# Driverless pavement sweeper

## Who needs it and why
We are a start-up. City cleaning crews want a battery robot that sweeps pavements and squares among pedestrians. The first machines must reach crews this season, and what they teach us will change the design, so late changes must not mean long waits. Volume: 60 a year.

## The work
- Clean a strip at least 1.0 m wide, right up to kerbs and walls.
- Take leaves, cigarette ends, cups, drink cans and stones up to 8 mm, without blowing dust at people.
- Carry 50 kg of litter, at least 60 litres, and 25 kg of water to lay dust.
- Work 6 hours on one charge and one filling of water; recharge within 8 hours.
- Two people empty it without tools.

## Where it goes
- At work: at most 2.0 m long, 1.3 m wide and 1.3 m high.
- At most 400 kg empty, for our van's tail-lift.
- Turn round on a path 4 m wide.
- Travel at 7 km/h or more.
- Laden, climb long hills of 10 % and short ramps of 20 %.
- Keep all four wheels on the ground with one on a 35 mm edge.
- Rain, grit and wet litter; bodywork at 60 °C in the sun.

## People and safety
- A stop button on each side, in 22.3 mm panel holes (IEC 60947-5-1). A stop must also hold it on a ramp.
- Under 60 V throughout. No finger reaches the inner moving parts (ISO 13857).
- Laden, it may nudge a bollard at 0.25 m/s without damage.
- A dead robot can be pushed away.
- Smooth, friendly bodywork.

## Must fit
- Our lidar: 103 mm diameter, central 1/4-20 thread, two 4 mm dowel holes 88.9 mm apart, with a clear level view all round.

---

**Turning round in four metres**

I budget 325 kg empty, so 400 kg laden, or 981 N on each wheel. For knocks I take three times that.

The 4 m path decides the chassis. Skid steering needs no linkages, but four tyres dragged sideways at a friction of 0.8 resist with 4 × 785 N × 0.363 m = 1,140 Nm. Over a half track of 402 mm that asks 117 Nm of each wheel, which is twice what a hub motor of this size gives. With one steered axle and 31° at the inner wheel, the front corner sweeps a circle of about 4.8 m. With both axles steered, the robot turns about a point 0.91 m from its centreline and sweeps 3.4 m. So both axles steer.

Steered and driven wheels would need jointed shafts from a central motor. Hub motors avoid them and leave the space between the axles to the battery. Each gives 25 Nm, or 60 Nm at peak. With 2 % rolling resistance a 10 % hill takes 19 Nm per wheel and a 20 % ramp 35 Nm. At 129 rpm the 330 mm tyre runs 8 km/h. Each hub has a 60 Nm spring brake with a hand lever, so a robot without power stands still until somebody wants to push it.

One worm gearmotor of 60 Nm, 100 Nm at peak, steers each axle through a pitman arm and two tie rods. It works hardest at full lock, where the linkage brings 2.08 times one wheel's torque to the motor. On a contact patch some 80 mm across, a tyre's twisting takes 785 N × 27 mm = 21 Nm, so the motor needs 44 Nm. If the wheels are braked, each must also drag its brake round the kingpin, which adds 364 N × 98 mm = 36 Nm, and the motor would need 118 Nm. The controller therefore releases the brakes before it steers, and holds the robot with the hub motors meanwhile, at one torque for all four, so that each wheel can still roll round its kingpin.

Four wheels on a stiff frame leave one in the air on a 35 mm edge. The front beam is welded to its two suspension arms. The rear beam rocks ±3° on a 20 mm pin in a cradle, which is 42 mm under one wheel. Both beams are 40 × 60 × 3 tube in S355. The rear one is worst off, at its pin: 2,943 N × 402 mm over 8,010 mm³ is 148 MPa. Two coil-over dampers per axle give 43 mm of travel.

**Bringing the litter to one opening**

A roller across the full width would reach neither kerb nor wall without sticking out rigidly. I use two 460 mm side brushes that throw litter to the centreline, and a suction mouth behind them. The brushes reach 585 mm from the centre, 117 mm beyond the tyres.

Anything that sticks out will be hit. Each brush arm swings on a 25 mm spindle. A kerb pushes it 30° inward against a tension spring, which takes about 35 N at the brush to start. A bollard pushes it 30° outward and rearward into a polyurethane buffer rated at 20 J. The laden robot at 0.25 m/s brings 12.5 J.

Four 200 mm links keep the brush at its 6° forward tilt while it rises. The lift actuator only pushes upward. Let down, the brush floats on the road, and a spring bears part of its weight. The mouth hangs on links in the same way and rolls on two 75 mm wheels.

**Air that carries a stone**

An 8 mm stone floats at about 23 m/s. I aim at 0.23 m³/s, which is 29 m/s in a 100 mm hose and about the same through the 244 × 32 mm slot under the mouth's front flap. A can doesn't pass 32 mm, so a small worm gearmotor raises the flap for it.

The hose leads to a box above the bin. Litter drops through the front window; the air turns under a baffle and rises through a 3.6 m² pleated filter to a 1.5 kW fan. With the fan behind the filter, no grit meets its wheel. The inlet's jet strikes a rubber liner that can be changed. The air leaves through a silencer whose slots are 8 mm wide, so a fingertip gets nowhere near the wheel.

The bin stands in a drawer that comes out on the left. Its slides fall 2° outward, so the bin sinks from its seal as it is drawn instead of rubbing along it.

**Sixty a year, and still changing**

Nearly every metal piece is laser-cut, folded, sawn or turned, so a change is a new file. The frame is welded from 40 × 40 × 2 mm S235 tube. If 60 kg hangs 300 mm ahead of the front dampers, a threefold knock gives 76 MPa in the rails.

The shell is 5 mm ABS, vacuum-formed except for the nearly flat flanks, which are cut by laser and bent hot. Laid-up glass fibre takes far more handwork, and injection moulds for panels this large can't follow a changing design. Forming asks that each panel draws off its tool, so I split the body into nose, face, lid, tail, doors and arches. What would lock on a tool, such as the lidar's mound and the camera hoods, is printed in PA12 and bonded on. Bin and tank are rotationally moulded in HDPE. The brush domes are printed in PA12 with their screw bosses: an injection mould is the tool I would regret first if the shape changes.

Flanks and doors are held by 2 mm foam tape. A door grows about 0.7 mm at each hinge between 20 and 60 °C, and its hinge screws have 1 mm of room.

**Power, cables, building and service**

A 48 V, 150 Ah pack holds 7.2 kWh. I estimate a mean of 1.2 kW: the fan about 860 W, the rest brushes, driving and electronics. Either stop button opens the contactor, and the brakes close. The main cables run forward under the bin through lined slots to a bulkhead with controllers and fuses; leads to moving parts hang in loops.

The frame is welded and coated first. Then come the axles, built on the bench, the guards with the mouth, the electronics, brush arms, fan, tank, bin and filter box, and after them the shell. The battery rises from below last, on four bolts and four small screws to the sills, and leaves the same way. The fan's motor and wheel drop out over the tank's low step once the bin is out.

**What holds and what doesn't yet**

- Size: met, at 1.80 m long, 1.17 m wide and 1.15 m high. A brush knocked fully back reaches 670 mm from the centre, which makes 1.26 m for one; both at once would pass 1.3 m.
- Mass: budgeted at 325 kg. A fuller tally comes near 350 kg, still under 400. To be weighed.
- Clean width: to be tested. The tips span 1.17 m, but the tilt lifts a brush's sides about 24 mm above its front, so fine grit may stay between brush and mouth.
- Kerbs and walls: missed. The brushes reach them, but with their sides lifted by the tilt. That leaves grit behind, so the motor cradles must hold the brushes flatter, at an angle to be tested: too flat, they throw litter back. They must also hold them lower by what the front tips rise, or worn bristles no longer reach the ground.
- Leaves, cigarette ends, cups, cans, stones and dust: to be tested.
- Litter: 50 kg on slides for 120 kg, and about 75 litres below the baffle. At 60 litres the air still has a gap of some 55 mm, if the litter lies level. The mass is met; how the litter heaps is to be tested.
- Six hours: to be tested for the battery, which has no reserve: 7.2 kWh / 1.2 kW is 6.0 hours only with a new pack run flat, so a larger pack or a thriftier fan must be worked out. Met by calculation for the water: the tank holds about 25 litres, but its outlet stands 26 mm up and some 3 litres stay below it. At 4 bar two nozzles of 2 l/h would run dry after about 5.5 hours, so the pump's relief valve opens at 2.5 bar, where they pass 4 l/h × √(2.5 / 4) = 3.16 l/h: 22 l / 3.16 l/h is 7.0 hours. Whether the coarser mist still lays the dust is to be tested. The 25 kg of water only just fit, at 25.4 litres as drawn: the first moulded tank must be measured, and made taller if it holds less.
- Recharging: 150 Ah at 25 A, which leaves the inlet's 30 A fuse some room, is 6 hours. Met.
- Emptying: it goes by hand and with the door's key, but is missed for a full bin, which is too heavy a lift for two, over 25 kg each. A trolley must take it from the drawer, whose outer lip has to fold down, and tip it; trolley and lip are still to be designed.
- Turning, speed, long hills and the 35 mm edge: met by calculation. The 20 % ramp: not shown yet. At 350 kg empty it takes 37 Nm per wheel, too near the controller's 40 Nm, so the climb is to be tested; a higher limit leaves the brush arm's root less margin, so it may need a stronger one. The brakes hold 1,455 N against 770 N on the steepest ramp. At the foot of that ramp the front guard clears the ground by only about 17 mm. The suspension can dip 28 mm, so the guard can strike, and its lower rail must be raised. The ramp also bends even a raised brush's bristles by some 65 mm, so the controller takes it at 0.25 m/s, the speed at which the robot may also nudge a bollard.
- Nudging a bollard: the buffer has the energy for a blow on a brush from straight ahead. A blow from 15° further out points at the spindle and finds no lever; that case and the tube guards are to be tested. I put the brush arm's root at about 1.3 kN before it yields, and the wheels can push 1,455 N at peak, and nothing senses a blocked brush. So the controller always limits each wheel to 40 Nm, which makes 4 × 40 Nm / 165 mm = 970 N and still covers the 35 Nm of a 20 % ramp at the budgeted mass. In line with the arm, 12.5 J at 1.3 kN needs 19 mm of give; unless the bristles provide it, the arm needs a second buffer. Near the end of its breakaway the bristles also rub the tyre.
- Rain: to be tested. The hub and steering motors run in the tyres' spray, so they are bought to IP65, like those of the brushes.
- Heat: the doors are met by calculation. The taped flanks are to be tested, and so are lid, nose and tail, which are bonded hard to pads on the steel up to 780 mm apart. Over that length the ABS outgrows the steel by about 2 mm, so a joint that gives, like the flanks' tape, must be worked out.
- Voltage: met. Even with 16 cells, charged to 3.6 V each, the pack stays at 57.6 V. Stop buttons: met, one on each side in a 22.3 mm hole.
- Guarding: met for the fan, which is closed in. Missed from below, where a hand can reach the flap and the steering levers. Each axle needs a cover under its levers that comes off, since the tie rods' bolts go in from below. It must end where the tyres swing in at full lock, so how to close the gap left at the levers' outer ends is still to be worked out. The flap must let cans in, so it stays within a finger's reach and misses the need as written; its closing force must be cut until it can't hurt, and measured. Whether you accept such a flap I have yet to ask, so this stays open.
- Pushing by hand: with the wheels straight, rolling takes 2 % of 3,924 N, or 78 N, but the drag of the hub gears must still be measured. The worm gears may also hold the steering at its last angle. At full lock the robot then only circles, which is a miss, so each steering motor needs a hexagon for winding it by hand. The motor's free end faces the battery, so a flexible shaft must bring the hexagon out to the side.
- Bodywork: smooth and rounded; whether people find it friendly is to be tested.
- Lidar: met. Its window begins 1,100 mm up, above the roof, and its mound has the hole for the 1/4-20 screw and two pegs 88.9 mm apart for the dowel holes.
- Late changes: met for metal, printed pieces and routed openings. A new shape for a formed panel, the bin or the tank needs a new tool. So would a moulded dome; until its shape has settled it is printed, which costs more apiece.

The model that follows doesn't yet have the flatter and lower brushes, the trolley and the drawer's folding lip, the covers under the steering levers, the higher front guard, the gentler flap, the hexagons for winding the steering, the joints that give for lid, nose and tail, and the larger pack or thriftier fan. All of them must come before any machine reaches your crews. Whether that can still be this season depends on delivery times for tools and bought parts, which I have yet to get.

design.py (build123d, millimetres) builds the pieces and their assembly, and ends with product, the parts list, where each made piece names the folder of its shop programs. Its other words: bodies: what moves as one, the first standing still; joins: how the copies of a body hold; joints: a tree, each at 0 in the pose drawn; stops: copies that meet at the end of a range; loops: pins that close a linkage; rolls: how it runs on the floor; springs: their two ends; cables: drawn only; order: each copy with the way it comes from, and how far; show: about six seconds of the product at work; along: threaded on before the wire is fixed; bends: pressed aside as the other moves; carries: the load of its use; yearly: how many are made in a year; spec: the ratings, loads, sizes and flows of such a product; drives: what moves each axis; tools: tool points with their payload. Part 1 of 6:

FILE: design.py
"""Autonomous street sweeper: four steered hub-motor wheels, two lifting side brushes, suction pickup, formed shell.

x points to the robot's left, y rearward, z up; the origin is on the ground between the axles.
"""

import copy
import functools
import math

from build123d import *


# ---------------------------------------------------------------- sizes: shell
WALL = 5  # formed ABS
BOND = 0.1  # bond line on a tool face
BED = 0.15  # bed of sealant on a free face
ELASTIC = 2  # foam tape between ABS and what is fast to steel; it shears as the panel grows in the sun
FOOT_TAPE, PAD_TAPE, RAIL_TAPE, PAD_FLOAT = (80, 25), (25, 45), (610, 38), 4  # length, height; a pad's slot each way
SEAM, FACE_GAP = 3, 0.8
FACE_LAP = 20  # of the flange behind the face's seam, each way
FLANGE_BACK = -758  # its upper corners are cut flat here, to stand on while it is routed
# Control rows of the skin: height, half width, front, rear.
SKIN_ROWS = [(130, 425, -936, 740), (290, 421, -936, 746), (450, 416, -934, 750), (610, 410, -916, 750),
             (760, 401, -894, 748), (880, 391, -870, 738), (965, 363, -816, 698), (1023, 294, -714, 602),
             (1052, 185, -517, 410), (1062, 71, -247, 143), (1065, 0, -50, -50)]
# Control points of half its plan, as shares of a row's half width and length.
SKIN_PLAN = [(0.2, 0), (0.58, 0), (0.88, 0.055), (0.985, 0.13), (1, 0.25), (1.01, 0.4), (1, 0.55), (1, 0.7),
             (1.005, 0.84), (1, 0.915), (0.89, 0.975), (0.58, 0.996), (0.2, 1)]
SIDE_LINE = [(418, 395), (410, 635, 6000), (389, 868)]  # x, z and crown radius of flanks and doors
WAIST_Z, LID_Z = 868, 879
NOSE_SEAM_Y, NOSE_LEAN = -453, 8
NOSE_LAND = 2  # off the crown of its seam, to stand on while the chin is routed
TAIL_Y, TAIL_Z = 561, 395
CHIN_LINE = [(-990, 400), (-880, 410, 200), (-722, 472, 50), (-590, 394, 20), (-480, 394)]  # y, z
CHIN_BEVEL, CHIN_SLOPE, CHIN_R = 26, 22, 25  # the chin turns under, so high and at so many degrees
FACE_EDGE = [(0, 964), (150, 959), (250, 938), (303, 903), (329, 845), (344, 750), (351, 650), (347, 580),
             (322, 544), (260, 526), (140, 516), (0, 513)]  # x, z
LIDAR_Y, LIDAR_Z, LIDAR_D = -604, 1069, 103
MOUND_RINGS = [(118, 0), (105, 0.1), (92, 0.33), (80, 0.64), (70, 0.89), (60, 1)]  # radius, share of the height
MOUND_SEAT, JIG_HOLE_D = 2.5, 5  # depth of the flat under the mound, and its holes for the trimming jig
LAMP_X, LAMP_Z, LAMP_FLOOR_Y, LAMP_D = 271, 646, -780, 94
CAMERA_Z, CAMERA_FLOOR_Y, CAMERA_SCREW_X = 930, -800, 27
STEREO_Z, STEREO_FLOOR_Y, STEREO_SCREW_X, STEREO_BASE = 845, -843, 80, 120
DEPTH_Z, DEPTH_FACE_Y, DEPTH_SCREW_X, PAD_BLEND = 736, -911, 68, 20
RADAR_Z, RADAR_COVER, RADAR_GROOVE, RADAR_PROUD = 595, (196, 66), (5, 3), 6  # the groove's width and depth
RADOME_T, RADOME_LAP = 2.3, 14  # two half waves of 77 GHz in PA12
RADAR_Y, RADAR, RADAR_EAR_T, RADAR_SCREWS = -903, (110, 52, 22), 4, [(x, z) for x in (-40, 40) for z in (-35, 35)]
CHIN_SONARS = [(125, 453), (325, 476)]  # x, z
CHEEK_SONAR = (-712, 551)  # y, z
TAIL_SONAR, TAIL_PORTS = (220, 540), [(150, 660), (0, 660), (-230, 700)]  # x, z; isolator, charging socket and water filler
STOP_BUTTON = (-552, 980)  # y, z
SONAR_D, LOCK_D = 16, 19
LIDAR_WAY, POD_LEAD_D, TAIL_LEAD_D, PILOT_D = 50, 16, 8, 2.8
LIDAR_SCREW_D, LIDAR_PEG_X = 6.35, 44.45  # the lidar's foot: 1/4-20 UNC between two 4 mm dowel holes
PANEL_HOLE = 22.3  # IEC 60947-5-1 panel hole
DOOR_EDGE = [(-267, 866), (-186, 445), (252, 445), (516, 845)]  # y, z
DOOR_RIM_X, DOOR_DRAFT = 366, 3
LOCK = (-160, 468)  # y, z
ARCH_X, ARCH_STEP, ARCH_FLARE = 418.1, 15, 31
POD_Y, POD_TILT, POD_SEAT = -92, 8, (398, 918)
# Rings of a pod's hood, from the lid to the seat: half widths below and above, bottom, top, corner radius, share of the height.
HOOD_RINGS = [(148, 126, -38, 72, 56, 0), (135, 113, -37, 63, 46, 0.13), (124, 102, -36.5, 54, 38, 0.36), (116, 93, -36, 46, 32, 0.67),
              (112, 88, -35, 38, 28, 1)]
TAIL_POD_X, TAIL_LAMP, SILL_INSERT = 418, (617, 850), (-30, 150)

# ---------------------------------------------------------------- sizes: wheels and axles
AXLE_Y, TYRE_X, TYRE_R, TYRE_W, TREAD_BARS = 363, 402, 165, 132, 26
RIM_R, RING_SCREW_R, RING_Z, RING_T = 76, 70, 60, 4  # six-inch rim
KINGPIN_X, KINGPIN_D, BOSS_D, BOSS_H = 304, 17, 50, 84
BEARING_D, BEARING_W, SEAL_W, SPACER_D = 40, 13.25, 7, 25  # taper roller bearing 30203, seal 25 x 40 x 7
CUP_SEAT = BEARING_D - 0.04  # press fit, bored after welding
KNUCKLE_T, KNUCKLE_GAP, KNUCKLE_WEB, HUB_FLANGE_R, HUB_PILOT_D = 8, 92, 44, 42, 20
RELEASE_Z, RELEASE_W, RELEASE_T, RELEASE_REACH, RELEASE_THROW = -44, 12, 4, 115, 30  # hand lever of a hub motor's brake
HUB_SCREWS = [(y, z) for y in (-30, 30) for z in (-15, 15)]  # a key passes the kingpin's boss
# Both axles steer about one centre on the middle line: at lock the inner wheels stand at 31 degrees, the outer at 16.5.
STEER_ARM, STEER_INSET, PITMAN_ARM, PITMAN_X, STEER = 100, 55, 80, 25, 30
BEAM_W, BEAM_H, SADDLE_H, SADDLE_T = 40, 60, 68, 5
STEER_SCREWS = [(x, y) for x in (-57, 57) for y in (-30, 30)]
ARM_REACH, BUMP, DROOP = 198, 8, 4.5  # trailing arm and its swing in degrees
ROCK, CRADLE_T, BRIDGE_T = 3, 8, 10  # the rear axle rocks so many degrees in its cradle, which is 42 mm under one wheel
AXLE_SLEEVE_D, AXLE_SLEEVE_BORE = 30, 23
THRUST_PAD, THRUST_D, THRUST_PEG_D = (92, 156), 26, 12  # x, z
DAMPER_Y, DAMPER_LOW_Z, DAMPER_TOP_Z, SPRING_SEAT = -58, 155, 345, 28
COIL_D, COIL_WIRE, COILS, COIL_FREE = 46, 6, 9, 158
PIN_D, PIN_PLAY, BUSH_D, LUG_T = 12, 0.06, 14, 5
CLIP_D, CLIP_W = 9, 1.15  # DIN 6799 groove
RELIEF_D, RELIEF_W, THREAD_END, HEAD_FLATS, HEAD_H = 13, 4, 27, 30, 10  # M16 ends, and the hexagon heads of kingpins and axle pin
AXLE_WALL, ARM_W, ARM_SLEEVE_D, TIE_D, TIE_THREAD = 3, 25, 22, 16, 26
SHAFT_D, KEY_W, KEY_TOP = 20, 6, 12.5  # DIN 6885 key 6 x 6
ROD_END_W, ROD_END_REACH, TIE_BOLT_HOLE = 14, 30, 10.2  # ISO 12240-4 rod end M10

# ---------------------------------------------------------------- sizes: frame
TUBE, TUBE_WALL, HOOP, HOOP_WALL = 40, 2, 25, 2
CRUSH_D, CRUSH_WALL, SLEEVE_THREAD, RIVET_NUT_D = 16, 2.5, 32, 7
STRAP_T, RUNNER_T, SHELF_T, STUD_LUG_T, DOOR_RAIL_T, LID_FRAME_T = 2, 3, 6, 10, 3, 5
WEB_Y, WEB_Z = 185, 205
RAIL_X, RAIL_Z, RAIL_FRONT, RAIL_REAR = 140, 385, -780, 690
CROSS_YS, OUTRIGGER_YS = (-760, -145, 145, 562), (-145, 145, 562)
DECK_T, DECK_X, DECK_FRONT = 3, 400, -470
EDGE_BREAK = 0.3  # milled on the cut edges that a hand meets, where a piece is too large to tumble
FRAME_TOP = RAIL_Z + TUBE / 2
DECK_Z = FRAME_TOP + DECK_T
HOOP_X, HOOP_YS = 350, (-215, 275, 562)
HOOP_TOP = WAIST_Z - HOOP
CANT_FRONT, CANT_REAR = -440, 600
CARRIER_Z, CARRIER_LENGTH = 473, 720
FRONT_BOLT_YS, REAR_BOLT_YS = (-660, -495), (615, 665)
TRAY_BOLTS, WELD_NUT_HOLE = [(x, y) for x in (-260, 260) for y in (-145, 145)], 10.5
TRAY_Z, TRAY_T, BATTERY = 135, 3, (750, 232, 215)
BATTERY_SCREWS = [(x, y) for x in (-300, 300) for y in (-80, 80)]
STAY_SCREWS, TRAY_NOTCH_X = [(388, -40), (388, 40)], 185
UPPER_PAD_YS, LOWER_PAD_YS, LOWER_PAD_X = (-375, -305, 541), (-395, -60, 180, 390, 510), 378
NOSE_PAD_Y, NOSE_FOOT, TAIL_PAD_Y, TAIL_FOOT = -420, (390, -452), 584, (70, 680)
DOOR_HINGE, DOOR_HINGE_YS, DOOR_OPEN = (387, 871), (-130, 400), 125
LID_HINGE, LID_HINGE_X, LID_OPEN = (740, 871), 140, 70
STRUT_X, STRUT_FOOT, STRUT_HEAD = 300, (275, 880), (585, 922)
PAINT = 0.1
HINGE_D, HINGE_T, LEAF_SCREW_YS, DOOR_LEAF_X, LID_LEAF_X, DOOR_SCREW_HOLE = 10, 3, (-9, 9), -13.5, -32, 8
HINGE_PAD_SCREWS, STRUT_PAD_SCREWS = [(45, 704), (90, 704)], [(325, 570), (325, 606)]
GUARD_LOCK, KEEPER_T, LID_LOCK_Y, DOOR_LOCK_Z = (40, 25, 24), 4, -250, 560  # latches of lid and right door; switch of the left door
LATCH_THROW, LATCH_BOLT, LATCH_BOLT_Z, TONGUE, KEEPER_PAD_T, PULL_CASE = 8, (6, 10), 8.3, (3, 16, 20), 14, (40, 25, 16)

# ---------------------------------------------------------------- sizes: guards
GUARD_D, GUARD_WALL, BRACE_D = 28, 2, 25
GUARD_R, GUARD_ANGLE = 850, 42
GUARD_LOW_Z, GUARD_TOP_Z, UPRIGHT_X, BRACE_ANGLE = 152, 322, 190, 18
FRONT_GUARD_Y, REAR_GUARD_Y = -981, 790
HOUSING_T, HOUSING_FRONT, HOUSING_REAR, HOUSING_Z, HOUSING_R = 2, -852, -475, 250, 66
HAND_HOLD, HAND_HOLD_Z = (176, 26, 6), 362  # width, height and corner radius of the slot in the housing's front
TOW_EYE, TOW_EYE_D = (718, 285), 25  # y, z in each rear guard arm, for towing and lashing
GUARD_ARM_T, HOUSING_SCREWS = 6, [(-765, 335), (-750, 306)]  # y, z

# ---------------------------------------------------------------- sizes: brush arms
SWING_X, SWING_Y, SWING, BREAKAWAY = 306, -575, 30, 30  # so many degrees inward against a spring, and rearward into a buffer
BRUSH_REACH, BRUSH_Z, BRUSH_TILT, DOME_SET = 190, 45, 6, 12  # the dome stands so far behind the brush's axis
BRUSH_R, DISC_R, DISC_Z, DISC_T, TUFTS = 230, 100, 103, 18, 52
FLANGE_CIRCLE, MOTOR_CIRCLE = 100, 70
CRADLE_Z, CHEEK_X, CHEEK_T = 168, 50, 4
LINK, LINK_SLOPE, LINK_PITCH, LINK_T, LINK_X, LINK_THREAD = 200, 30, 55, 6, 51.5, 17
LIFT = (-15, 10)  # stroke of the actuator: 80 mm at the brush, from worn bristles to under the guard
RELIEF_WIRE, RELIEF_COILS, RELIEF_FREE, RELIEF_X, SHAFT_GROOVE = 2.5, 44, 145, 31.5, (9, 3.15)  # relief spring
FRONT_PIVOT = (-135, 245)  # y, z of the lower link
BRACKET_Z, BRACKET_FRONT, STOP_R, STOP_D, POST_D, POST_Y, ANCHOR_Y = 430, -55, 42, 14, 10, 60, -517
SPINDLE_D, SLEEVE_D, SLEEVE_BORE, SLEEVE_H, ROOT_T, ROOT_W = 25, 35, 28, 58, 8, 76
BUFFER_D, BUFFER_LENGTH, BUFFER_NOSE, BUFFER_STUD, BUFFER_PRELOAD = 40, 50, 8, 16, 1
BUFFER_R, SEAT_T, SEAT_W, SEAT_BEND_X, SEAT_ANGLE, PADDLE = 66, 6, 44, 36, 30, (46, 54)
PULL_D, PULL_WIRE, PULL_COILS, PULL_FREE, PULL_Z, HOOK_D, HOOK_W = 20, 2.8, 34, 130, 460, 7, 4
# Sections of dome and cowl along the brush's axis: height, half width, front, corner radius.
DOME_ROWS = [(165, 62, -62, 40), (180, 68, -75, 45), (205, 71, -81, 42), (240, 70, -79, 36), (272, 68, -70, 34),
             (301, 62, -56, 34), (322, 52, -36, 32), (335, 40, -10, 28), (340, 28, 15, 20)]
DOME_REAR, DOME_WALL, DOME_SPLIT, DOME_NOTCH = 82, 3, 228, 252
DOME_LEAN = 4  # of the open rear edge, where a later mould's halves shut on each other
COWL_SCREW, DOME_SCREW = (25, 58), (48, -36)

# ---------------------------------------------------------------- sizes: pickup, bin, fan, water
MOUTH_X, MOUTH_FRONT, MOUTH_REAR, MOUTH_TOP, MOUTH_T = 140, -558, -428, 90, 3
SKID_REAR, SKID_LOW, SKID_NOSE = -468, 22, 70  # the hood's sides, which ramp it over a step
FUNNEL_X, FUNNEL_LOW, FUNNEL_ANGLE = 122, 43, 39
SKIRT_T, SKIRT_SCREWS, SKIRT_SCREW_Z, SKIRT_GAP, SKIRT_SETTING = 5, (35, 105), 58, 3, 5
GUIDE_D, GUIDE_W, GUIDE_Y = 75, 29, -490
MOUTH_LINK, MOUTH_PIVOT, MOUTH_LIFT = 180, (-556, 128), -5  # links, their lower rear pivot, and the actuator's stroke on level ground
LIP_X, LIP_Z, LIP_SCREWS, LIP_SCREW_Z, FLAP_LOW = 124, 32, (-80, 0, 80), 74, 62  # the air comes in through the slot under the lip
FLAP_PIVOT, FLAP_X, FLAP_LUG_X, FLAP_MOTOR_X, FLAP_HUB_T, FLAP_OPEN = (-589, 118), 114, 110.4, 103, 6, 90
FLAP_SHAFT = FLAP_X + FLAP_HUB_T - FLAP_MOTOR_X
FLAP_SCREWS = [(y, z) for y in (-15, 15) for z in (-13, 35)]
HOSE_D, HOSE_Y, HOSE_BEND, SPIGOT_H, SPIGOT_WALL = 100, -484, 170, 45, 2
BIN_AT, BIN, BIN_BASE, ROTO_WALL, ROTO_R = (-13, 33), (700, 440, 362), (384, 70), 4, 16
BIN_MOUTH, BIN_MOUTH_R, DISH, DISH_ANGLE, BRIDGE_Y, BRIDGE_W, BAFFLE_H = (612, 372), 44, 8, 30, -51, 40, 88
BIN_SEAL_T, BIN_SEAL_W, FLUTE, FLUTE_R, HANDLE_Z, HANDLE_PITCH, HANDLE_PLATE_T = 18, 20, 6, 60, 270, 150, 3
SLIDE, SLIDE_Z, SLIDE_SLOPE, SLIDE_SCREWS, BIN_TRAVEL = (800, 19, 53), 465, 2, (-315, -105, 105, 315), 780
DRAWER, DRAWER_T, DRAWER_LIP, DRAWER_SCREWS = (718, 400), 2, 14, (-285, -75, 75, 285)
BOX_X, BOX_FRONT, BOX_REAR, BOX_H, BOX_T, BAFFLE_Y = 255, -228, 552, 136, 2, -34
BOX_SCREWS = [(x, y) for x in (-241, 241) for y in (-205, 40, 285, 530)]
COVER_SEAL_T, COVER_SEAL_W, COVER_GAP, STANDOFF_D = 10, 16, 6, 7.1
FILTER_Y, FILTER, PLEATS, CLAMP_X, SHAKER_T, BUFFER_H = 112, (400, 280, 80), 100, 211, 2.5, 10
CLAMP_Y, CLAMP_BAR = 116, (36, 22)  # the bars on the filter's rim
LINER, LINER_SCREW_X = (420, 128), 190
LEAF_SLOT, LEAF_PITCH, LEAF_SLOTS = 20, 25, 15  # grille under the filter
FAN_AT, IMPELLER_R, EYE_D, BLADES, BLADE_H = (10, 468), 125, 136, 8, 50
SCROLL_RADII, SCROLL_TURN, SCROLL_H, SCROLL_T, FAN_PLATE_CIRCLE, FAN_SEAL = (140, 158, 180, 205), 12, 90, 3, 274, (164, 136, 12)
FAN_SHAFT_D, FAN_KEY_W, FAN_KEY_TOP, FAN_CIRCLE, END_WASHER_T = 14, 5, 9, 80, 5  # DIN 6885 key 5 x 5
OUTLET, OUTLET_D, VENT_SLOT, VENT_SLOTS = (240, -122), 150, (8, 115), 40
TANK_AT, TANK, TANK_PLAY, TANK_PAD_T, STRAP_XS, STRAP_Y = (-95, 478), (460, 336, 228), 6, 8, (-275, 20), 189
TANK_STEP = (40, 114)  # x, z: from there on it is so low that the fan's motor and wheel can be let down out of the scroll
FILLER_D, FILLER_HOLE, FILLER_BORE, FILLER_NECK, FILLER_BEND, FILLER_TAIL = 40, 40.5, 30, 28, 28, 45
DRAIN, DRAIN_D, FLOAT, FLOAT_D = (40, 26), 12, (0, 28), 16  # x, z on the tank's front
PUMP_AT, PUMP_SCREW_X, FOOT_T, NOZZLE = (-105, -690), 30, 4, (120, -790)

# ---------------------------------------------------------------- sizes: electrics
BULKHEAD_T = 2.5
CONTROLLERS, FAN_CONTROLLER, FAN_DRIVER = [(-235, 735), (235, 735), (-235, 610), (235, 610)], (0, 735), (150, 100, 54)  # x, z; size
CONVERTERS = [(-255, 500), (-110, 500)]
CONTACTOR, FUSE_BOX, CHARGE_RELAY, ROUTER = (150, 500), (0, 610), (270, 500), (25, 500)
CONTROLLER, CONVERTER, FUSES, RADIO, SWITCHGEAR = (150, 100, 42), (100, 74, 32), (244, 90, 45), (84, 70, 26), (64, 60, 62)
ANTENNA_AT, ANTENNA_D, ANTENNA_H = (-170, -325, 985), 90, 22
MAST_W, MAST_T, MAST_FOOT_Z = 120, 3, 810
EAR, EAR_T, SOCKET_PITCH = 8, 5, 20  # from a unit's side to its screw; thickness
CASE_Y, CASE, CASE_T, CASE_RIM = -698, (350, 184, 126), 2, 20
COMPUTER_X, COMPUTER, IMU_AT, IMU = -78, (130, 110, 58), (70, -62), (36, 30, 18)
BOARD_AT, BOARD, BOARD_T, BOARD_LIFT = (88, 14), (150, 110), 1.6, 10
BOARD_HOLES = [(x, y) for x in (-70, 0, 70) for y in (-50, 50)]
BOARD_PLUGS = dict(zip(("supply", "left lift", "right lift", "mouth lift", "flap", "pump", "shaker", "lamps",
                        "left stop", "right stop", "left locks", "right locks", "charger", "contactor", "drives", "sonars",
                        "angle", "level", "computer", "tail sonars"),
                       [(x, y) for y in (47, -47) for x in (-57, -42, -27, -12, 12, 27, 42, 57)] + [(67, y) for y in (8, -6, -20, -34)]))
SHAKER_LEAD = (195, 110)  # y, z in the filter box
GLAND_XS, GLAND_Z, GLAND_D, LEAD_D = (-125, -80, 80, 125), 98, 32, 5
WAY_X, WAY_YS, WAY_Z, TERMINAL_Z = 82, (-325, 283), 432, 325  # cable ways through deck, runners and tray
DECK_WAY, RUNNER_WAY, TIE_YS = (70, 44, 16), (80, 20, 9), (-185, 252, 480)


# ---------------------------------------------------------------- features
ADD, CUT, KEEP = Mode.ADD, Mode.SUBTRACT, Mode.INTERSECT
UP = (Align.CENTER, Align.CENTER, Align.MIN)
SIDES = (1, -1)  # left, right


def sin(degrees):
    return math.sin(math.radians(degrees))


def cos(degrees):
    return math.cos(math.radians(degrees))


def tan(degrees):
    return math.tan(math.radians(degrees))


def circle_of(diameter, count, start=45):
    return [(diameter / 2 * cos(start + 360 * k / count), diameter / 2 * sin(start + 360 * k / count)) for k in range(count)]


def both_sides(half):
    """Completes an outline of which the +x half is given."""
    return [*half, *[(-x, *rest) for x, *rest in reversed(half) if x]]


def facing(point, way, x_dir=None):
    """The place at a point whose z axis looks that way."""
    return Plane(origin=point, z_dir=way, x_dir=x_dir).location


def outline(corners, plane=Plane.XY):
    """A closed sketch through corners (u, v) or (u, v, radius)."""
    points, rounds = [Vector(*c[:2]) for c in corners], []
    for k, (point, corner) in enumerate(zip(points, corners)):
        radius = corner[2] if len(corner) > 2 else 0
        back, on = (points[k - 1] - point).normalized(), (points[(k + 1) % len(points)] - point).normalized()
        half = back.get_angle(on) / 2
        crown = point + (back + on).normalized() * (radius / sin(half) - radius) if radius else None
        rounds.append((point + back * (radius / tan(half)), crown, point + on * (radius / tan(half))))
    with BuildSketch(plane) as sketch:
        with BuildLine():
            for (start, crown, end), following in zip(rounds, rounds[1:] + rounds[:1]):
                if crown is not None:
                    ThreePointArc(start, crown, end)
                if (following[0] - end).length > 1e-6:
                    Line(end, following[0])
        make_face()
    return sketch.sketch


def shifted(path, distance):
    """An open path moved to its left."""
    points = [Vector(*c[:2]) for c in path]
    normals = [Vector(0, 0, 1).cross(b - a).normalized() for a, b in zip(points, points[1:])]
    mitres = [(a + b) / (1 + a.dot(b)) for a, b in zip(normals[:1] + normals, normals + normals[-1:])]
    return [tuple(p + m * distance)[:2] for p, m in zip(points, mitres)]


def folded(path, thickness, plane=Plane.XY):
    """The section of a bent sheet that lies left of the path; a third number is a corner's inside radius."""
    near, far = [c[:2] for c in path], shifted(path, thickness)
    for k in range(1, len(path) - 1):
        a, b, c = (Vector(*p[:2]) for p in path[k - 1:k + 2])
        radius, left = path[k][2] if len(path[k]) > 2 else thickness, (b - a).cross(c - b).Z > 0
        near[k], far[k] = (*near[k], radius + thickness * left), (*far[k], radius + thickness * (not left))
    return outline(near + far[::-1], plane)


def oblong(width, height, radius=0, at=(0, 0), plane=Plane.XY):
    return outline([(at[0] + u * width / 2, at[1] + v * height / 2, radius) for u, v in ((-1, -1), (1, -1), (1, 1), (-1, 1))], plane)


def prism(sketch, axis, start, end, mode=ADD):
    """Extrudes a sketch, drawn on the plane through the origin, from start to end along an axis."""
    extrude(Pos(axis.direction * start) * sketch, amount=end - start, dir=axis.direction, mode=mode)


def block(x0, x1, y0, y1, z0, z1, mode=ADD):
    with Locations(((x0 + x1) / 2, (y0 + y1) / 2, (z0 + z1) / 2)):
        Box(abs(x1 - x0), abs(y1 - y0), abs(z1 - z0), mode=mode)


def bosses(diameter, points, start, end, axis=Axis.Z, mode=ADD):
    """Cylinders along an axis; points are (x, y) across Z, (y, z) across X and (x, z) across Y."""
    middle, k = (start + end) / 2, [round(v) for v in axis.direction].index(1)
    with Locations(*[facing((*p[:k], middle, *p[k:]), axis.direction) for p in points]):
        Cylinder(diameter / 2, abs(end - start), mode=mode)


def holes(diameter, points=((0, 0),), start=-1200, end=1200, axis=Axis.Z):
    bosses(diameter, points, start, end, axis, CUT)


def turned(profile, mode=ADD):
    """Revolves (radius, z) corners about Z."""
    revolve(outline(profile, Plane.XZ), Axis.Z, mode=mode)


def ring(outside, inside, z0, z1, lead=0):
    """A sleeve about Z, with a lead-in on all four edges."""
    a, b = inside / 2, outside / 2
    if lead:
        turned([(a + lead, z0), (b - lead, z0), (b, z0 + lead), (b, z1 - lead), (b - lead, z1), (a + lead, z1), (a, z1 - lead), (a, z0 + lead)])
    else:
        turned([(a, z0), (b, z0), (b, z1), (a, z1)])


def other_hand(piece):
    with BuildPart() as twin:
        add(piece)
        mirror(about=Plane.YZ, mode=Mode.REPLACE)
    return twin.part


# ---------------------------------------------------------------- the skin, from which the shell is cut
SKIN_RING = both_sides(SKIN_PLAN)
NOSE = Plane(origin=(0, NOSE_SEAM_Y, LID_Z), x_dir=(1, 0, 0), z_dir=(0, -cos(NOSE_LEAN), sin(NOSE_LEAN)))


def blend(points, s, closed=False):
    """A point of the cubic B-spline over control points."""
    k = math.floor(s) if closed else min(max(math.floor(s), 0), len(points) - 4)
    f = s - k
    weights = ((1 - f) ** 3, 3 * f ** 3 - 6 * f * f + 4, -3 * f ** 3 + 3 * f * f + 3 * f + 1, f ** 3)
    return [sum(w * points[(k + j) % len(points)][i] for j, w in enumerate(weights)) / 6 for i in range(len(points[0]))]


def skin_point(around, up):
    z, half, front, rear = blend(SKIN_ROWS, up)
    x, y = blend(SKIN_RING, around, closed=True)
    return Vector(half * x, front + (rear - front) * y, z)


def skin_slopes(around, up):
    return ((skin_point(around + 0.01, up) - skin_point(around - 0.01, up)) * 50,
            (skin_point(around, up + 0.01) - skin_point(around, up - 0.01)) * 50)


def skin_normal(around, up):
    along, rising = skin_slopes(around, up)
    return along.cross(rising).normalized()


def on_skin(where, a, b):
    """The tangent plane at (x, z) of the front or rear, (y, z) of the left or right, or (x, y) of the roof."""
    around, up, i, j = {"front": (-1.5, 3, 0, 2), "rear": (11.5, 3, 0, 2), "left": (3, 3, 1, 2),
                        "right": (-6, 3, 1, 2), "roof": (-1.5, 6.4, 0, 1)}[where]
    for _ in range(12):
        p, u, v = (tuple(w) for w in (skin_point(around, up), *skin_slopes(around, up)))
        area = u[i] * v[j] - u[j] * v[i]
        around += max(-0.6, min(0.6, ((a - p[i]) * v[j] - (b - p[j]) * v[i]) / area))
        up += max(-0.6, min(0.6, ((b - p[j]) * u[i] - (a - p[i]) * u[j]) / area))
    return Plane(origin=skin_point(around, up), x_dir=skin_slopes(around, up)[0], z_dir=skin_normal(around, up))


@functools.cache
def skin(depth=0):
    """The whole body as one solid, so far under its outer surface."""
    levels, count, sections = 2 * (len(SKIN_ROWS) - 3), 2 * len(SKIN_RING), []
    for level in range(levels + 1):
        places = [(11.5 + k / 2, level / 2) for k in range(count)]
        points = [skin_point(*p) - skin_normal(*p) * depth for p in places]
        if level in (0, levels):
            points = [Vector(p.X, p.Y, points[0].Z) for p in points]
        sections.append(Wire([Edge.make_spline(points, periodic=True, parameters=list(range(count + 1)))]))
    return Solid.make_loft(sections)


def face_window(plane, grow):
    """The face's outline, so much larger, as a prism square to a plane."""
    rim = [plane.to_local_coords(on_skin("front", x, z).offset(-WALL / 2).origin) for x, z in both_sides(FACE_EDGE)]
    flat = [(p.X, p.Y) for p in rim]
    with BuildPart() as window:
        with BuildSketch(plane.offset(min(p.Z for p in rim) - 40)):
            with BuildLine():
                Spline(*shifted(flat[-1:] + flat + flat[:1], grow)[1:-1], periodic=True)
            make_face()
        extrude(amount=260, dir=plane.z_dir)
    return window.part


def side_x(z):
    """The outer face of flanks and doors, on the flats above and below their crown."""
    (x0, z0), (x1, z1) = (c[:2] for c in (SIDE_LINE[:2] if z < SIDE_LINE[1][1] else SIDE_LINE[1:]))
    return x0 + (x1 - x0) * (z - z0) / (z1 - z0)


MOUND_FLAT = on_skin("roof", 0, LIDAR_Y).offset(-MOUND_SEAT)
JIG_HOLES = [MOUND_FLAT.location * Pos(x, y) for x in (-70, 70) for y in (-40, 60)]
NOSE_SONARS = [*[on_skin("front", s * x, z) for x, z in CHIN_SONARS for s in SIDES], *[on_skin(w, *CHEEK_SONAR) for w in ("left", "right")]]
TAIL_SONARS = [on_skin("rear", s * TAIL_SONAR[0], TAIL_SONAR[1]) for s in SIDES]
STOP_BUTTONS = [on_skin(w, *STOP_BUTTON) for w in ("left", "right")]
ISOLATOR, CHARGE_PORT, FILLER = (on_skin("rear", *port) for port in TAIL_PORTS)


def chin_crease(around, depth):
    """Where the chin's bevel begins, and the level way outward.

    It runs out before the notch, where it would lock the nose on the forming tool
    """
    (y0, z0), (y1, z1) = (corner[:2] for corner in CHIN_LINE[1:3])
    rise = max(0, (skin_point(around, 1).Y - y0) / (y1 - y0))
    height = z0 + (z1 - z0) * rise + CHIN_BEVEL * (1 - 1.5 * rise ** 2)
    up = 1 + (height - skin_point(around, 1).Z) / skin_slopes(around, 1)[1].Z
    out = Vector(*tuple(skin_normal(around, up))[:2]).normalized()
    return skin_point(around, up) - out * (depth / cos(CHIN_SLOPE)), out


def chin_bevel(depth):
    sections, rising, sweep_angle = [], Vector(0, 0, 1), CHIN_SLOPE - 4
    for top, out in (chin_crease(k * 0.37 - 1.5, 0) for k in range(-9, 10)):
        leans = [CHIN_SLOPE - sweep_angle * k / 2 for k in range(3)]
        normals, slopes = [out * cos(a) - rising * sin(a) for a in leans], [rising * cos(a) + out * sin(a) for a in leans]
        centre = top - slopes[0] * (CHIN_R * tan(sweep_angle / 2)) - normals[0] * CHIN_R
        arc = [centre + normal * (CHIN_R - depth) for normal in normals]
        rest = Wire.make_polygon([arc[2], arc[2] + slopes[2] * 30, top + out * 30 - rising * 150, arc[0] - slopes[0] * 160, arc[0]], close=False)
        sections.append(Wire([Edge.make_three_point_arc(*arc), *rest.edges()]))
    return Solid.make_loft(sections)


@functools.cache
def nose_body(depth):
    """The skin with the chin's bevel and the flat for the lidar's mound, in the nose's own frame."""
    with BuildPart() as body:
        add(skin(depth))
        add(chin_bevel(depth), mode=CUT)
        with Locations(MOUND_FLAT.offset(-depth)):
            Box(400, 300, 30, align=UP, mode=CUT)
    return NOSE.location.inverse() * body.part


def above_chin():
    return outline([*CHIN_LINE, (-380, CHIN_LINE[-1][1] + 10), (-380, 1100), (CHIN_LINE[0][0], 1100)], Plane.YZ)


def make_nose():
    own = NOSE.location.inverse()
    with BuildPart() as nose:
        extrude(own * above_chin(), amount=500, both=True)
        block(-600, 600, -600, 600, -200, 0, CUT)
        add(own * face_window(NOSE, FACE_GAP), mode=CUT)
        add(nose_body(0), mode=KEEP)
        add(nose_body(WALL), mode=CUT)
        block(-600, 600, nose.part.bounding_box().max.Y - NOSE_LAND, 600, -10, 100, CUT)
        for places, diameter in ((NOSE_SONARS, SONAR_D), (STOP_BUTTONS, PANEL_HOLE), ([MOUND_FLAT], LIDAR_WAY)):
            with Locations(*[own * p.location for p in places]):
                Cylinder(diameter / 2, 30, mode=CUT)
        with Locations(*[own * place for place in JIG_HOLES]):
            Cylinder(JIG_HOLE_D / 2, 30, mode=CUT)
    return nose.part


def scoop(floor_y, mouth_y, floor, mouth, radius):
    """A drafted pocket or pad along Y; floor and mouth are (half width, bottom, top)."""
    with BuildPart() as pocket:
        prism(outline([(floor_y, floor[1]), (floor_y, floor[2]), (mouth_y, mouth[2]), (mouth_y, mouth[1])], Plane.YZ), Axis.X, -200, 200)
        prism(outline(both_sides([(floor[0], floor_y), (mouth[0], mouth_y)])), Axis.Z, 0, 1100, KEEP)
        fillet([e for e in pocket.edges() if e.bounding_box().size.Y > 1], radius)
    return pocket.part


@functools.cache
def face_body(depth):
    """The front of the skin with its pockets and the depth camera's pad."""
    pad = scoop(DEPTH_FACE_Y, -875, (78, DEPTH_Z - 21, DEPTH_Z + 22), (128, DEPTH_Z - 44, DEPTH_Z + 68), 18)
    pockets = [scoop(CAMERA_FLOOR_Y, -880, (40, CAMERA_Z - 15, CAMERA_Z + 14), (76, CAMERA_Z - 44, CAMERA_Z + 22), 8),
               scoop(STEREO_FLOOR_Y, -900, (87, STEREO_Z - 16, STEREO_Z + 17), (108, STEREO_Z - 42, STEREO_Z + 24), 12)]
    with BuildPart() as body:
        block(-390, 390, -960, -750, 480, 1000)
        add(skin(depth), mode=KEEP)
        add(offset(pad, -depth, mode=Mode.PRIVATE) if depth else pad)
        for pocket in pockets:
            add(offset(pocket, depth, mode=Mode.PRIVATE) if depth else pocket, mode=CUT)
        floor = LAMP_D / 2 + 4 + depth * (1 / cos(12) - tan(12))
        with Locations(*[facing((s * LAMP_X, LAMP_FLOOR_Y + depth, LAMP_Z), (0, -1, 0), (0, 0, 1)) for s in SIDES]):
            Cone(floor, floor + 160 * tan(12), 160, align=UP, mode=CUT)
        front = body.faces().filter_by(GeomType.BSPLINE).sort_by(SortBy.AREA)[-1]
        rims = [e for w in front.inner_wires() if abs(w.bounding_box().center().Z - DEPTH_Z) > 40 for e in w.edges()]
        crest = [f for f in body.faces().filter_by(Plane.XZ) if abs(f.center().Y - DEPTH_FACE_Y - depth) < 0.1][0]
        fillet(rims + list(crest.edges()), WALL + 4 - depth)
        front = body.faces().filter_by(GeomType.BSPLINE).sort_by(SortBy.AREA)[-1]
        fillet([e for w in front.inner_wires() if abs(w.bounding_box().center().Z - DEPTH_Z) < 40 for e in w.edges()], PAD_BLEND + depth)
    return body.part


# Windows of the face: width, height, height of the middle.
FACE_SLOTS = [(34, 22, CAMERA_Z), (148, 25, STEREO_Z), (125, 30, DEPTH_Z), (*RADAR_COVER, RADAR_Z)]
FACE_SCREWS = [(s * x, y, z) for x, y, z in ((CAMERA_SCREW_X, CAMERA_FLOOR_Y, CAMERA_Z), (STEREO_SCREW_X, STEREO_FLOOR_Y, STEREO_Z),
                                             (DEPTH_SCREW_X, DEPTH_FACE_Y, DEPTH_Z)) for s in SIDES]


def face_slots():
    return [oblong(width, height, height / 2 - 0.5, (0, z), Plane.XZ) for width, height, z in FACE_SLOTS]


def make_face_panel():
    with BuildPart() as panel:
        add(face_window(Plane.XZ, -FACE_GAP))
        add(face_body(0), mode=KEEP)
        add(face_body(WALL), mode=CUT)
        for slot in face_slots():
            prism(slot, Axis.Y, -960, -760, CUT)
        holes(PANEL_HOLE, [(s * LAMP_X, LAMP_Z) for s in SIDES], axis=Axis.Y)
        holes(3.4, [(x, z) for x, _, z in FACE_SCREWS], axis=Axis.Y)
    return panel.part


def flange_rim(lap):
    """The face's outline, moved so far outward along the inside of the skin, as it is seen from the front."""
    seam, count, rim = Edge.make_spline([Vector(p) for p in both_sides(FACE_EDGE)], periodic=True), 48, []
    planes = [on_skin("front", *tuple(seam.position_at(k / count))[:2]).offset(-WALL) for k in range(count)]
    for before, plane, after in zip(planes[-1:] + planes, planes, planes[1:] + planes[:1]):
        moved = plane.origin + plane.z_dir.cross(after.origin - before.origin).normalized() * lap
        rim.append((moved.X, moved.Z))
    with BuildSketch(Plane.XZ) as area:
        with BuildLine():
            for k in range(0, count, 2):
                ThreePointArc(rim[k - 2], rim[k - 1], rim[k])
        make_face()
    return area.sketch


def flange_window():
    """It passes the backs of the upper camera's and the lamps' pockets."""
    notches = [oblong(140, 60, 20, (0, CAMERA_Z - 4), Plane.XZ), *[oblong(120, 150, 59, (s * (LAMP_X + 9.5), LAMP_Z), Plane.XZ) for s in SIDES]]
    return flange_rim(-FACE_LAP) + notches


def make_face_flange():
    """Bonded behind the nose's window, it makes the rebate in which the face panel is bedded"""
    rim, window = flange_rim(FACE_LAP), flange_window()
    with BuildPart() as flange:
        prism(rim, Axis.Y, -960, FLANGE_BACK)
        prism(window, Axis.Y, -960, -700, CUT)
        add(skin(WALL + BED), mode=KEEP)
        add(skin(2 * WALL + BED), mode=CUT)
    return flange.part


def make_radar_cover():
    """A hollow cap of even wall. It comes through the face from behind, where its flange is bonded and its bosses carry the radar."""
    brow, (groove, sunk), back = on_skin("front", 0, RADAR_Z), RADAR_GROOVE, -WALL - 4

    def rim(grow, plane):
        width, height = (size + 2 * grow for size in RADAR_COVER)
        return oblong(width, height, height / 2 - 0.5, plane=plane)

    screws, seat = [(x, RADAR_Z + z) for x, z in RADAR_SCREWS], RADAR_Y + RADAR[2] - RADAR_EAR_T
    with BuildPart() as cover:
        bosses(9, screws, RADAR_Y - 20, seat, Axis.Y)
        extrude(rim(RADOME_LAP, brow.offset(back)), amount=-back)
        add(skin(WALL + BOND), mode=KEEP)
        extrude(rim(-0.8, brow.offset(back)), amount=-back - sunk)
        for wall, mode in ((0, ADD), (RADOME_T, CUT)):
            with BuildPart(mode=mode) as cap:
                extrude(rim(-groove - wall, brow.offset(back)), amount=RADAR_PROUD - wall - back)
                fillet(cap.faces().sort_by(Axis.Y)[0].edges(), 5 - wall)
        holes(PILOT_D, screws, seat - 16, seat, Axis.Y)
    return cover.part


MOUND_FRAME = Rot(0, 40, 0)  # aslant, as it stands in the printer


def make_lidar_mound():
    """A piece of its own, as its back would lock the nose on the forming tool"""
    def level(radius, share):
        feet = [on_skin("roof", x, LIDAR_Y + y).origin for x, y in circle_of(2 * radius, 12, 90)]
        points = [(p.X, p.Y, (p.Z + 1.5) * (1 - share) + LIDAR_Z * share) for p in feet]
        return Wire([Edge.make_spline([Vector(p) for p in points], periodic=True, parameters=list(range(13)))])

    rings = [level(*r) for r in MOUND_RINGS]
    foot = Wire([Edge.make_spline([Vector(x, LIDAR_Y + y, 960) for x, y in circle_of(2 * MOUND_RINGS[0][0], 12, 90)],
                                  periodic=True, parameters=list(range(13)))])
    with BuildPart() as mound:
        add(Solid(Shell([Face(foot), *Shell.make_loft([foot, rings[0]]).faces(), *Shell.make_loft(rings).faces(), Face(rings[-1])])))
        add(NOSE.location * nose_body(-BED), mode=CUT)
        holes(LIDAR_SCREW_D + 0.55, [(0, LIDAR_Y)])
        bosses(3.6, both_sides([(LIDAR_PEG_X, LIDAR_Y)]), LIDAR_Z - 1, LIDAR_Z + 3)
        with Locations((0, LIDAR_Y, LIDAR_Z - 8 - 60)):
            Cone(112, 62, 60, align=UP, mode=CUT)
        holes(10, [(0, LIDAR_Y + 17)])  # cable way
        add(MOUND_FRAME * mound.part, mode=Mode.REPLACE)
    return mound.part


def make_lid():
    with BuildPart() as lid:
        block(-500, 500, -600, 800, LID_Z, 1100)
        split(bisect_by=NOSE.offset(-SEAM), keep=Keep.BOTTOM)
        add(skin(), mode=KEEP)
        add(skin(WALL), mode=CUT)
        holes(POD_LEAD_D, [(POD_Y, POD_SEAT[1])], axis=Axis.X)  # leads of the side cameras
    return lid.part


TAIL_LEAD = (612, 830)  # y, z of the tail lamps' leads


def make_tail():
    with BuildPart() as tail:
        block(-500, 500, TAIL_Y, 800, TAIL_Z, WAIST_Z - 2)
        add(skin(), mode=KEEP)
        add(skin(WALL), mode=CUT)
        holes(TAIL_LEAD_D, [TAIL_LEAD], axis=Axis.X)
        for places, diameter in ((TAIL_SONARS, SONAR_D), ([CHARGE_PORT, ISOLATOR], PANEL_HOLE), ([FILLER], FILLER_HOLE)):
            with Locations(*places):
                Cylinder(diameter / 2, 30, mode=CUT)
    return tail.part


def make_rear_bumper():
    with BuildPart() as bumper:
        block(-500, 500, TAIL_Y, 800, TAIL_Z - 15, 484)
        add(skin(-BED - WALL), mode=KEEP)
        add(skin(-BED), mode=CUT)
    return bumper.part


def door_section(length):
    """The door's pan, as the path of its outer face: bottom flange, side, top flange."""
    low, top = DOOR_EDGE[1][1], DOOR_EDGE[0][1]
    rim = DOOR_RIM_X - length
    return [(rim, low - (side_x(low) - rim) * tan(DOOR_DRAFT)), (side_x(low), low, 4), SIDE_LINE[1],
            (side_x(top), top, 4), (rim, top + (side_x(top) - rim) * tan(DOOR_DRAFT))]


def door_outline():
    """The slanted front and rear edges, run out past both flanges."""
    def run_out(a, b):
        return [(a[0] + (b[0] - a[0]) * f, a[1] + (b[1] - a[1]) * f) for f in (-0.03, 1.03)]
    return [*run_out(*DOOR_EDGE[:2]), run_out(*DOOR_EDGE[2:])[0], DOOR_EDGE[3], (DOOR_EDGE[3][0], 880)]


def door_inside():
    """What the pan is formed over."""
    path = door_section(30)
    with BuildPart() as plug:
        prism(outline([(*p, *corner[2:]) for p, corner in zip(shifted(path, WALL), path)], Plane.XZ), Axis.Y, -350, 600)
    return plug.part


DOOR_LEAF = Pos(DOOR_HINGE[0], 0, DOOR_HINGE[1]) * Rot(0, DOOR_DRAFT, 0)  # the hinges lie on the drafted top flange
LEAF_DROP = -(DOOR_LEAF.inverse() * Pos(side_x(DOOR_EDGE[0][1]), 0, DOOR_EDGE[0][1])).position.Z


def door(lock):
    with BuildPart() as pan:
        prism(folded(door_section(5), WALL, Plane.XZ), Axis.Y, -300, 600)
        prism(outline(door_outline(), Plane.YZ), Axis.X, DOOR_RIM_X, 450, KEEP)
        with Locations(*[DOOR_LEAF * Pos(DOOR_LEAF_X, y + k, -LEAF_DROP) for y in DOOR_HINGE_YS for k in LEAF_SCREW_YS]):
            Cylinder(DOOR_SCREW_HOLE / 2, 3 * WALL, mode=CUT)
        if lock:
            holes(LOCK_D, [LOCK], axis=Axis.X)
    return pan.part


def make_left_door():
    return door(lock=True)


def make_right_door():
    return other_hand(door(lock=False))


def flank(corners):
    """A fixed side panel, cut square to its chord; corners are (y, z)."""
    (x0, z0), _, (x1, z1) = SIDE_LINE
    chord = Plane(origin=(x0, 0, z0), x_dir=(0, 1, 0), z_dir=(z1 - z0, 0, x0 - x1))
    with BuildPart() as panel:
        prism(folded(SIDE_LINE, WALL, Plane.XZ), Axis.Y, -600, 600)
        extrude(outline([(y, (z - z0) / chord.y_dir.Z, *r) for y, z, *r in corners], chord), amount=30, both=True, mode=KEEP)
    return panel.part


DOOR_GAP = shifted(door_outline()[:1] + DOOR_EDGE[1:3] + door_outline()[3:], -SEAM - 1)
FLANK_SEAM_Y = 355


def make_left_front_flank():
    seam = [(NOSE_SEAM_Y + SEAM + (z - LID_Z) * tan(NOSE_LEAN), z) for z in (385, 880)]
    return flank([*seam, DOOR_GAP[0], (*DOOR_GAP[1], 4), DOOR_GAP[2], (FLANK_SEAM_Y, 385)])


def make_left_rear_flank():
    return flank([(FLANK_SEAM_Y + SEAM, 385), (DOOR_GAP[2][0] + 1, DOOR_GAP[2][1] + 2), *DOOR_GAP[3:], (TAIL_Y - 2, 880), (TAIL_Y - 2, 385)])


def make_right_front_flank():
    return other_hand(make_left_front_flank())


def make_right_rear_flank():
    return other_hand(make_left_rear_flank())


# Arch moulding, (y, z): the foot of its panel, the feet of its two flares, and its trimmed lower edge.
ARCH_FOOT = [(-640, 100), (-640, 380), (-470, 426, 400), (-180, 421, 900), (250, 402, 200), (410, 470, 200), (559, 486, 32), (559, 100)]
ARCH_FLARES = [[(-630, 110), (-630, 377), (-468, 421, 380), (-160, 415, 95), (-140, 110)],
               [(60, 110), (200, 380, 170), (400, 432, 300), (553, 446, 50), (553, 110)]]
ARCH_SEAM, SEAM_DEPTH = [(412, 495), (497, 375)], 1.5
ARCH_TRIM = [(-600, 408), (-522, 356, 6), (-450, 378, 150), (-200, 374, 70), (-176, 250, 200), (-172, 150, 6), (112, 150, 25),
             (226, 356, 150), (430, 380, 300), (570, 384), (570, 500), (-600, 500)]


@functools.cache
def arch_body(depth):
    """In the moulding's own frame: x rearward, y up, z outward from the flank."""
    with BuildPart() as body:
        for foot, height, bevel in ((ARCH_FOOT, ARCH_STEP, 50), *[(f, ARCH_FLARE, 42) for f in ARCH_FLARES]):
            with BuildPart(mode=Mode.PRIVATE) as pad:
                inset = depth / cos(bevel) - 12 * tan(bevel)
                moved = shifted(foot[-1:] + foot + foot[:1], -inset)[1:-1]
                turns = [(Vector(*b[:2]) - Vector(*a[:2])).cross(Vector(*c[:2]) - Vector(*b[:2])).Z
                         for a, b, c in zip(foot[-1:] + foot, foot, foot[1:] + foot[:1])]
                corners = [(*p, c[2] + math.copysign(1, t) * inset) if len(c) > 2 else p for p, c, t in zip(moved, foot, turns)]
                prism(outline(corners), Axis.Z, -12, height - depth)
                draft([f for f in pad.faces() if abs(f.normal_at().Z) < 0.1], Plane.XY.offset(-12), bevel)
                fillet(pad.faces().sort_by(Axis.Z)[-1].edges(), WALL + 5 - depth)
            add(pad.part)
    return body.part


def make_left_arch():
    with BuildPart() as groove:
        prism(folded(shifted(ARCH_SEAM, -SEAM / 2), SEAM), Axis.Z, -5, 50)
        add(arch_body(SEAM_DEPTH), mode=CUT)
    with BuildPart() as arch:
        prism(outline(ARCH_TRIM), Axis.Z, 0, 50)
        add(arch_body(0), mode=KEEP)
        add(arch_body(WALL), mode=CUT)
        add(groove.part, mode=CUT)
    return arch.part


def make_right_arch():
    return other_hand(make_left_arch())


def make_sill_insert():
    with BuildPart() as insert:
        prism(outline(both_sides([(113, 0, 12), (104, 48, 30), (55, 76, 70)])), Axis.Z, 0, 13)
        fillet(insert.faces().sort_by(Axis.Z)[-1].edges(), 11)
        prism(outline(both_sides([(98, 12, 4), (93, 41, 20), (52, 64, 58)])), Axis.Z, 0, 10, CUT)
    return insert.part

POD = Plane(origin=(POD_SEAT[0], POD_Y, POD_SEAT[1]), x_dir=(0, 1, 0), z_dir=(cos(POD_TILT), 0, -sin(POD_TILT)))


@functools.cache
def make_left_pod_hood():
    """A piece of its own, as it would lock the lid on the forming tool"""
    def level(below, above, bottom, top, radius, share, proud=2.5):
        def raised(p):
            return Vector((on_skin("left", p.Y, p.Z).origin.X + proud) * (1 - share) + p.X * share, p.Y, p.Z)

        rim = outline(both_sides([(below, bottom, 6), (above, top, radius)]), POD).wire()
        return Wire([Edge.make_spline([raised(edge @ (k / 4)) for k in range(5)], parameters=list(range(5))) for edge in rim.edges()])

    foot, rings = level(*HOOD_RINGS[0], proud=-20), [level(*r) for r in HOOD_RINGS]
    with BuildPart() as hood:
        add(Solid(Shell([Face.make_surface(foot), *Shell.make_loft([foot, rings[0]]).faces(), *Shell.make_loft(rings).faces(), Face(rings[-1])])))
        add(skin(-BED), mode=CUT)
        holes(POD_LEAD_D, [(POD_Y, POD_SEAT[1])], axis=Axis.X)
    return hood.part


def make_right_pod_hood():
    return other_hand(make_left_pod_hood())


POD_EYE = Plane(origin=(0, -19, 13), x_dir=(1, 0, 0), z_dir=(0, -1, 1))


def make_side_pod():
    with BuildPart() as pod:
        prism(outline([(-31, 0), (-31, 1), (-8, 24, 5), (30, 15, 12), (34, 0)], Plane.YZ), Axis.X, -110, 110)
        prism(outline(both_sides([(104, -31, 4), (82, 34, 24)])), Axis.Z, 0, 30, KEEP)
        prism(outline(both_sides([(106, 0), (92, 19, 40), (40, 30)]), Plane.XZ), Axis.Y, -40, 40, KEEP)
        extrude(oblong(120, 20, 6, plane=POD_EYE), amount=-2, mode=CUT)
        with Locations(POD_EYE):
            Cylinder(7, 26, mode=CUT)
        block(-55, 55, -9, 22, 0, 11, CUT)
    return pod.part


TAIL_POD = [(564, 772, 10), (625, 775, 25), (664, 815, 30), (664, 916, 18), (582, 918, 18), (564, 870, 20)]  # y, z


@functools.cache
def make_left_tail_pod():
    with BuildPart() as pod:
        prism(outline(TAIL_POD, Plane.YZ), Axis.X, 340, TAIL_POD_X)
        fillet(pod.faces().sort_by(Axis.X)[-1].edges(), 7)
        block(300, 395, 500, 700, WAIST_Z - 4, 950, CUT)  # the lid swings past
        add(skin(-BED), mode=CUT)
        prism(oblong(64, 104, 16, TAIL_LAMP, Plane.YZ), Axis.X, TAIL_POD_X - 6, TAIL_POD_X, CUT)
        holes(TAIL_LEAD_D, [TAIL_LEAD], axis=Axis.X)
    return pod.part


def make_right_tail_pod():
    return other_hand(make_left_tail_pod())


# ---------------------------------------------------------------- bonded pads that hold the shell
PAD_T = 6


def shell_pad(blocks, screws, diameter=5.5):
    """Blocks that end on the inside of the skin, with upright screw holes."""
    with BuildPart() as pad:
        for sizes in blocks:
            block(*sizes)
        add(skin(WALL + BOND), mode=KEEP)
        holes(diameter, screws, blocks[0][4], blocks[0][5])
    return pad.part


@functools.cache
def make_left_nose_pad():
    return shell_pad([(338, 366, -520, NOSE_PAD_Y + 12, WAIST_Z, WAIST_Z + PAD_T), (360, 420, -520, -462, WAIST_Z, WAIST_Z + 36)],
                     [(HOOP_X, NOSE_PAD_Y)])


@functools.cache
def make_left_nose_foot():
    return shell_pad([(381, 402, -570, NOSE_FOOT[1] + 12, DECK_Z, DECK_Z + PAD_T), (392, 430, -570, -522, DECK_Z, DECK_Z + 40),
                      (392, 402, -530, -465, DECK_Z, DECK_Z + 20)], [NOSE_FOOT])


@functools.cache
def make_left_tail_pad():
    return shell_pad([(338, 372, TAIL_PAD_Y - 14, TAIL_PAD_Y + 14, WAIST_Z, WAIST_Z + PAD_T),
                      (364, 420, TAIL_PAD_Y - 14, TAIL_PAD_Y + 14, WAIST_Z - 50, WAIST_Z + 2)], [(HOOP_X, TAIL_PAD_Y)])


def make_tail_foot():
    return shell_pad([*[(s * 45, s * 90, TAIL_FOOT[1] - 14, 760, DECK_Z, DECK_Z + PAD_T) for s in SIDES], (-90, 90, 734, 760, DECK_Z, DECK_Z + 40)],
                     both_sides([TAIL_FOOT]))


LID_FRAME_Z = LID_HINGE[1] + 1
LID_PAD_Z = LID_FRAME_Z + LID_FRAME_T


@functools.cache
def make_left_hinge_pad():
    return shell_pad([(35, 100, 697, 711, LID_PAD_Z, LID_PAD_Z + 18), (35, 100, 697, 760, LID_Z + 8, LID_PAD_Z + 18),
                      (20, 115, 711, 760, LID_Z + 2, LID_Z + 36)], HINGE_PAD_SCREWS, PILOT_D)


@functools.cache
def make_left_strut_pad():
    return shell_pad([(318, 332, 562, 614, LID_PAD_Z, LID_PAD_Z + 18), (318, 400, 562, 614, LID_Z + 6, LID_PAD_Z + 18),
                      (352, 400, 530, 614, LID_Z + 2, LID_Z + 36)], STRUT_PAD_SCREWS, PILOT_D)
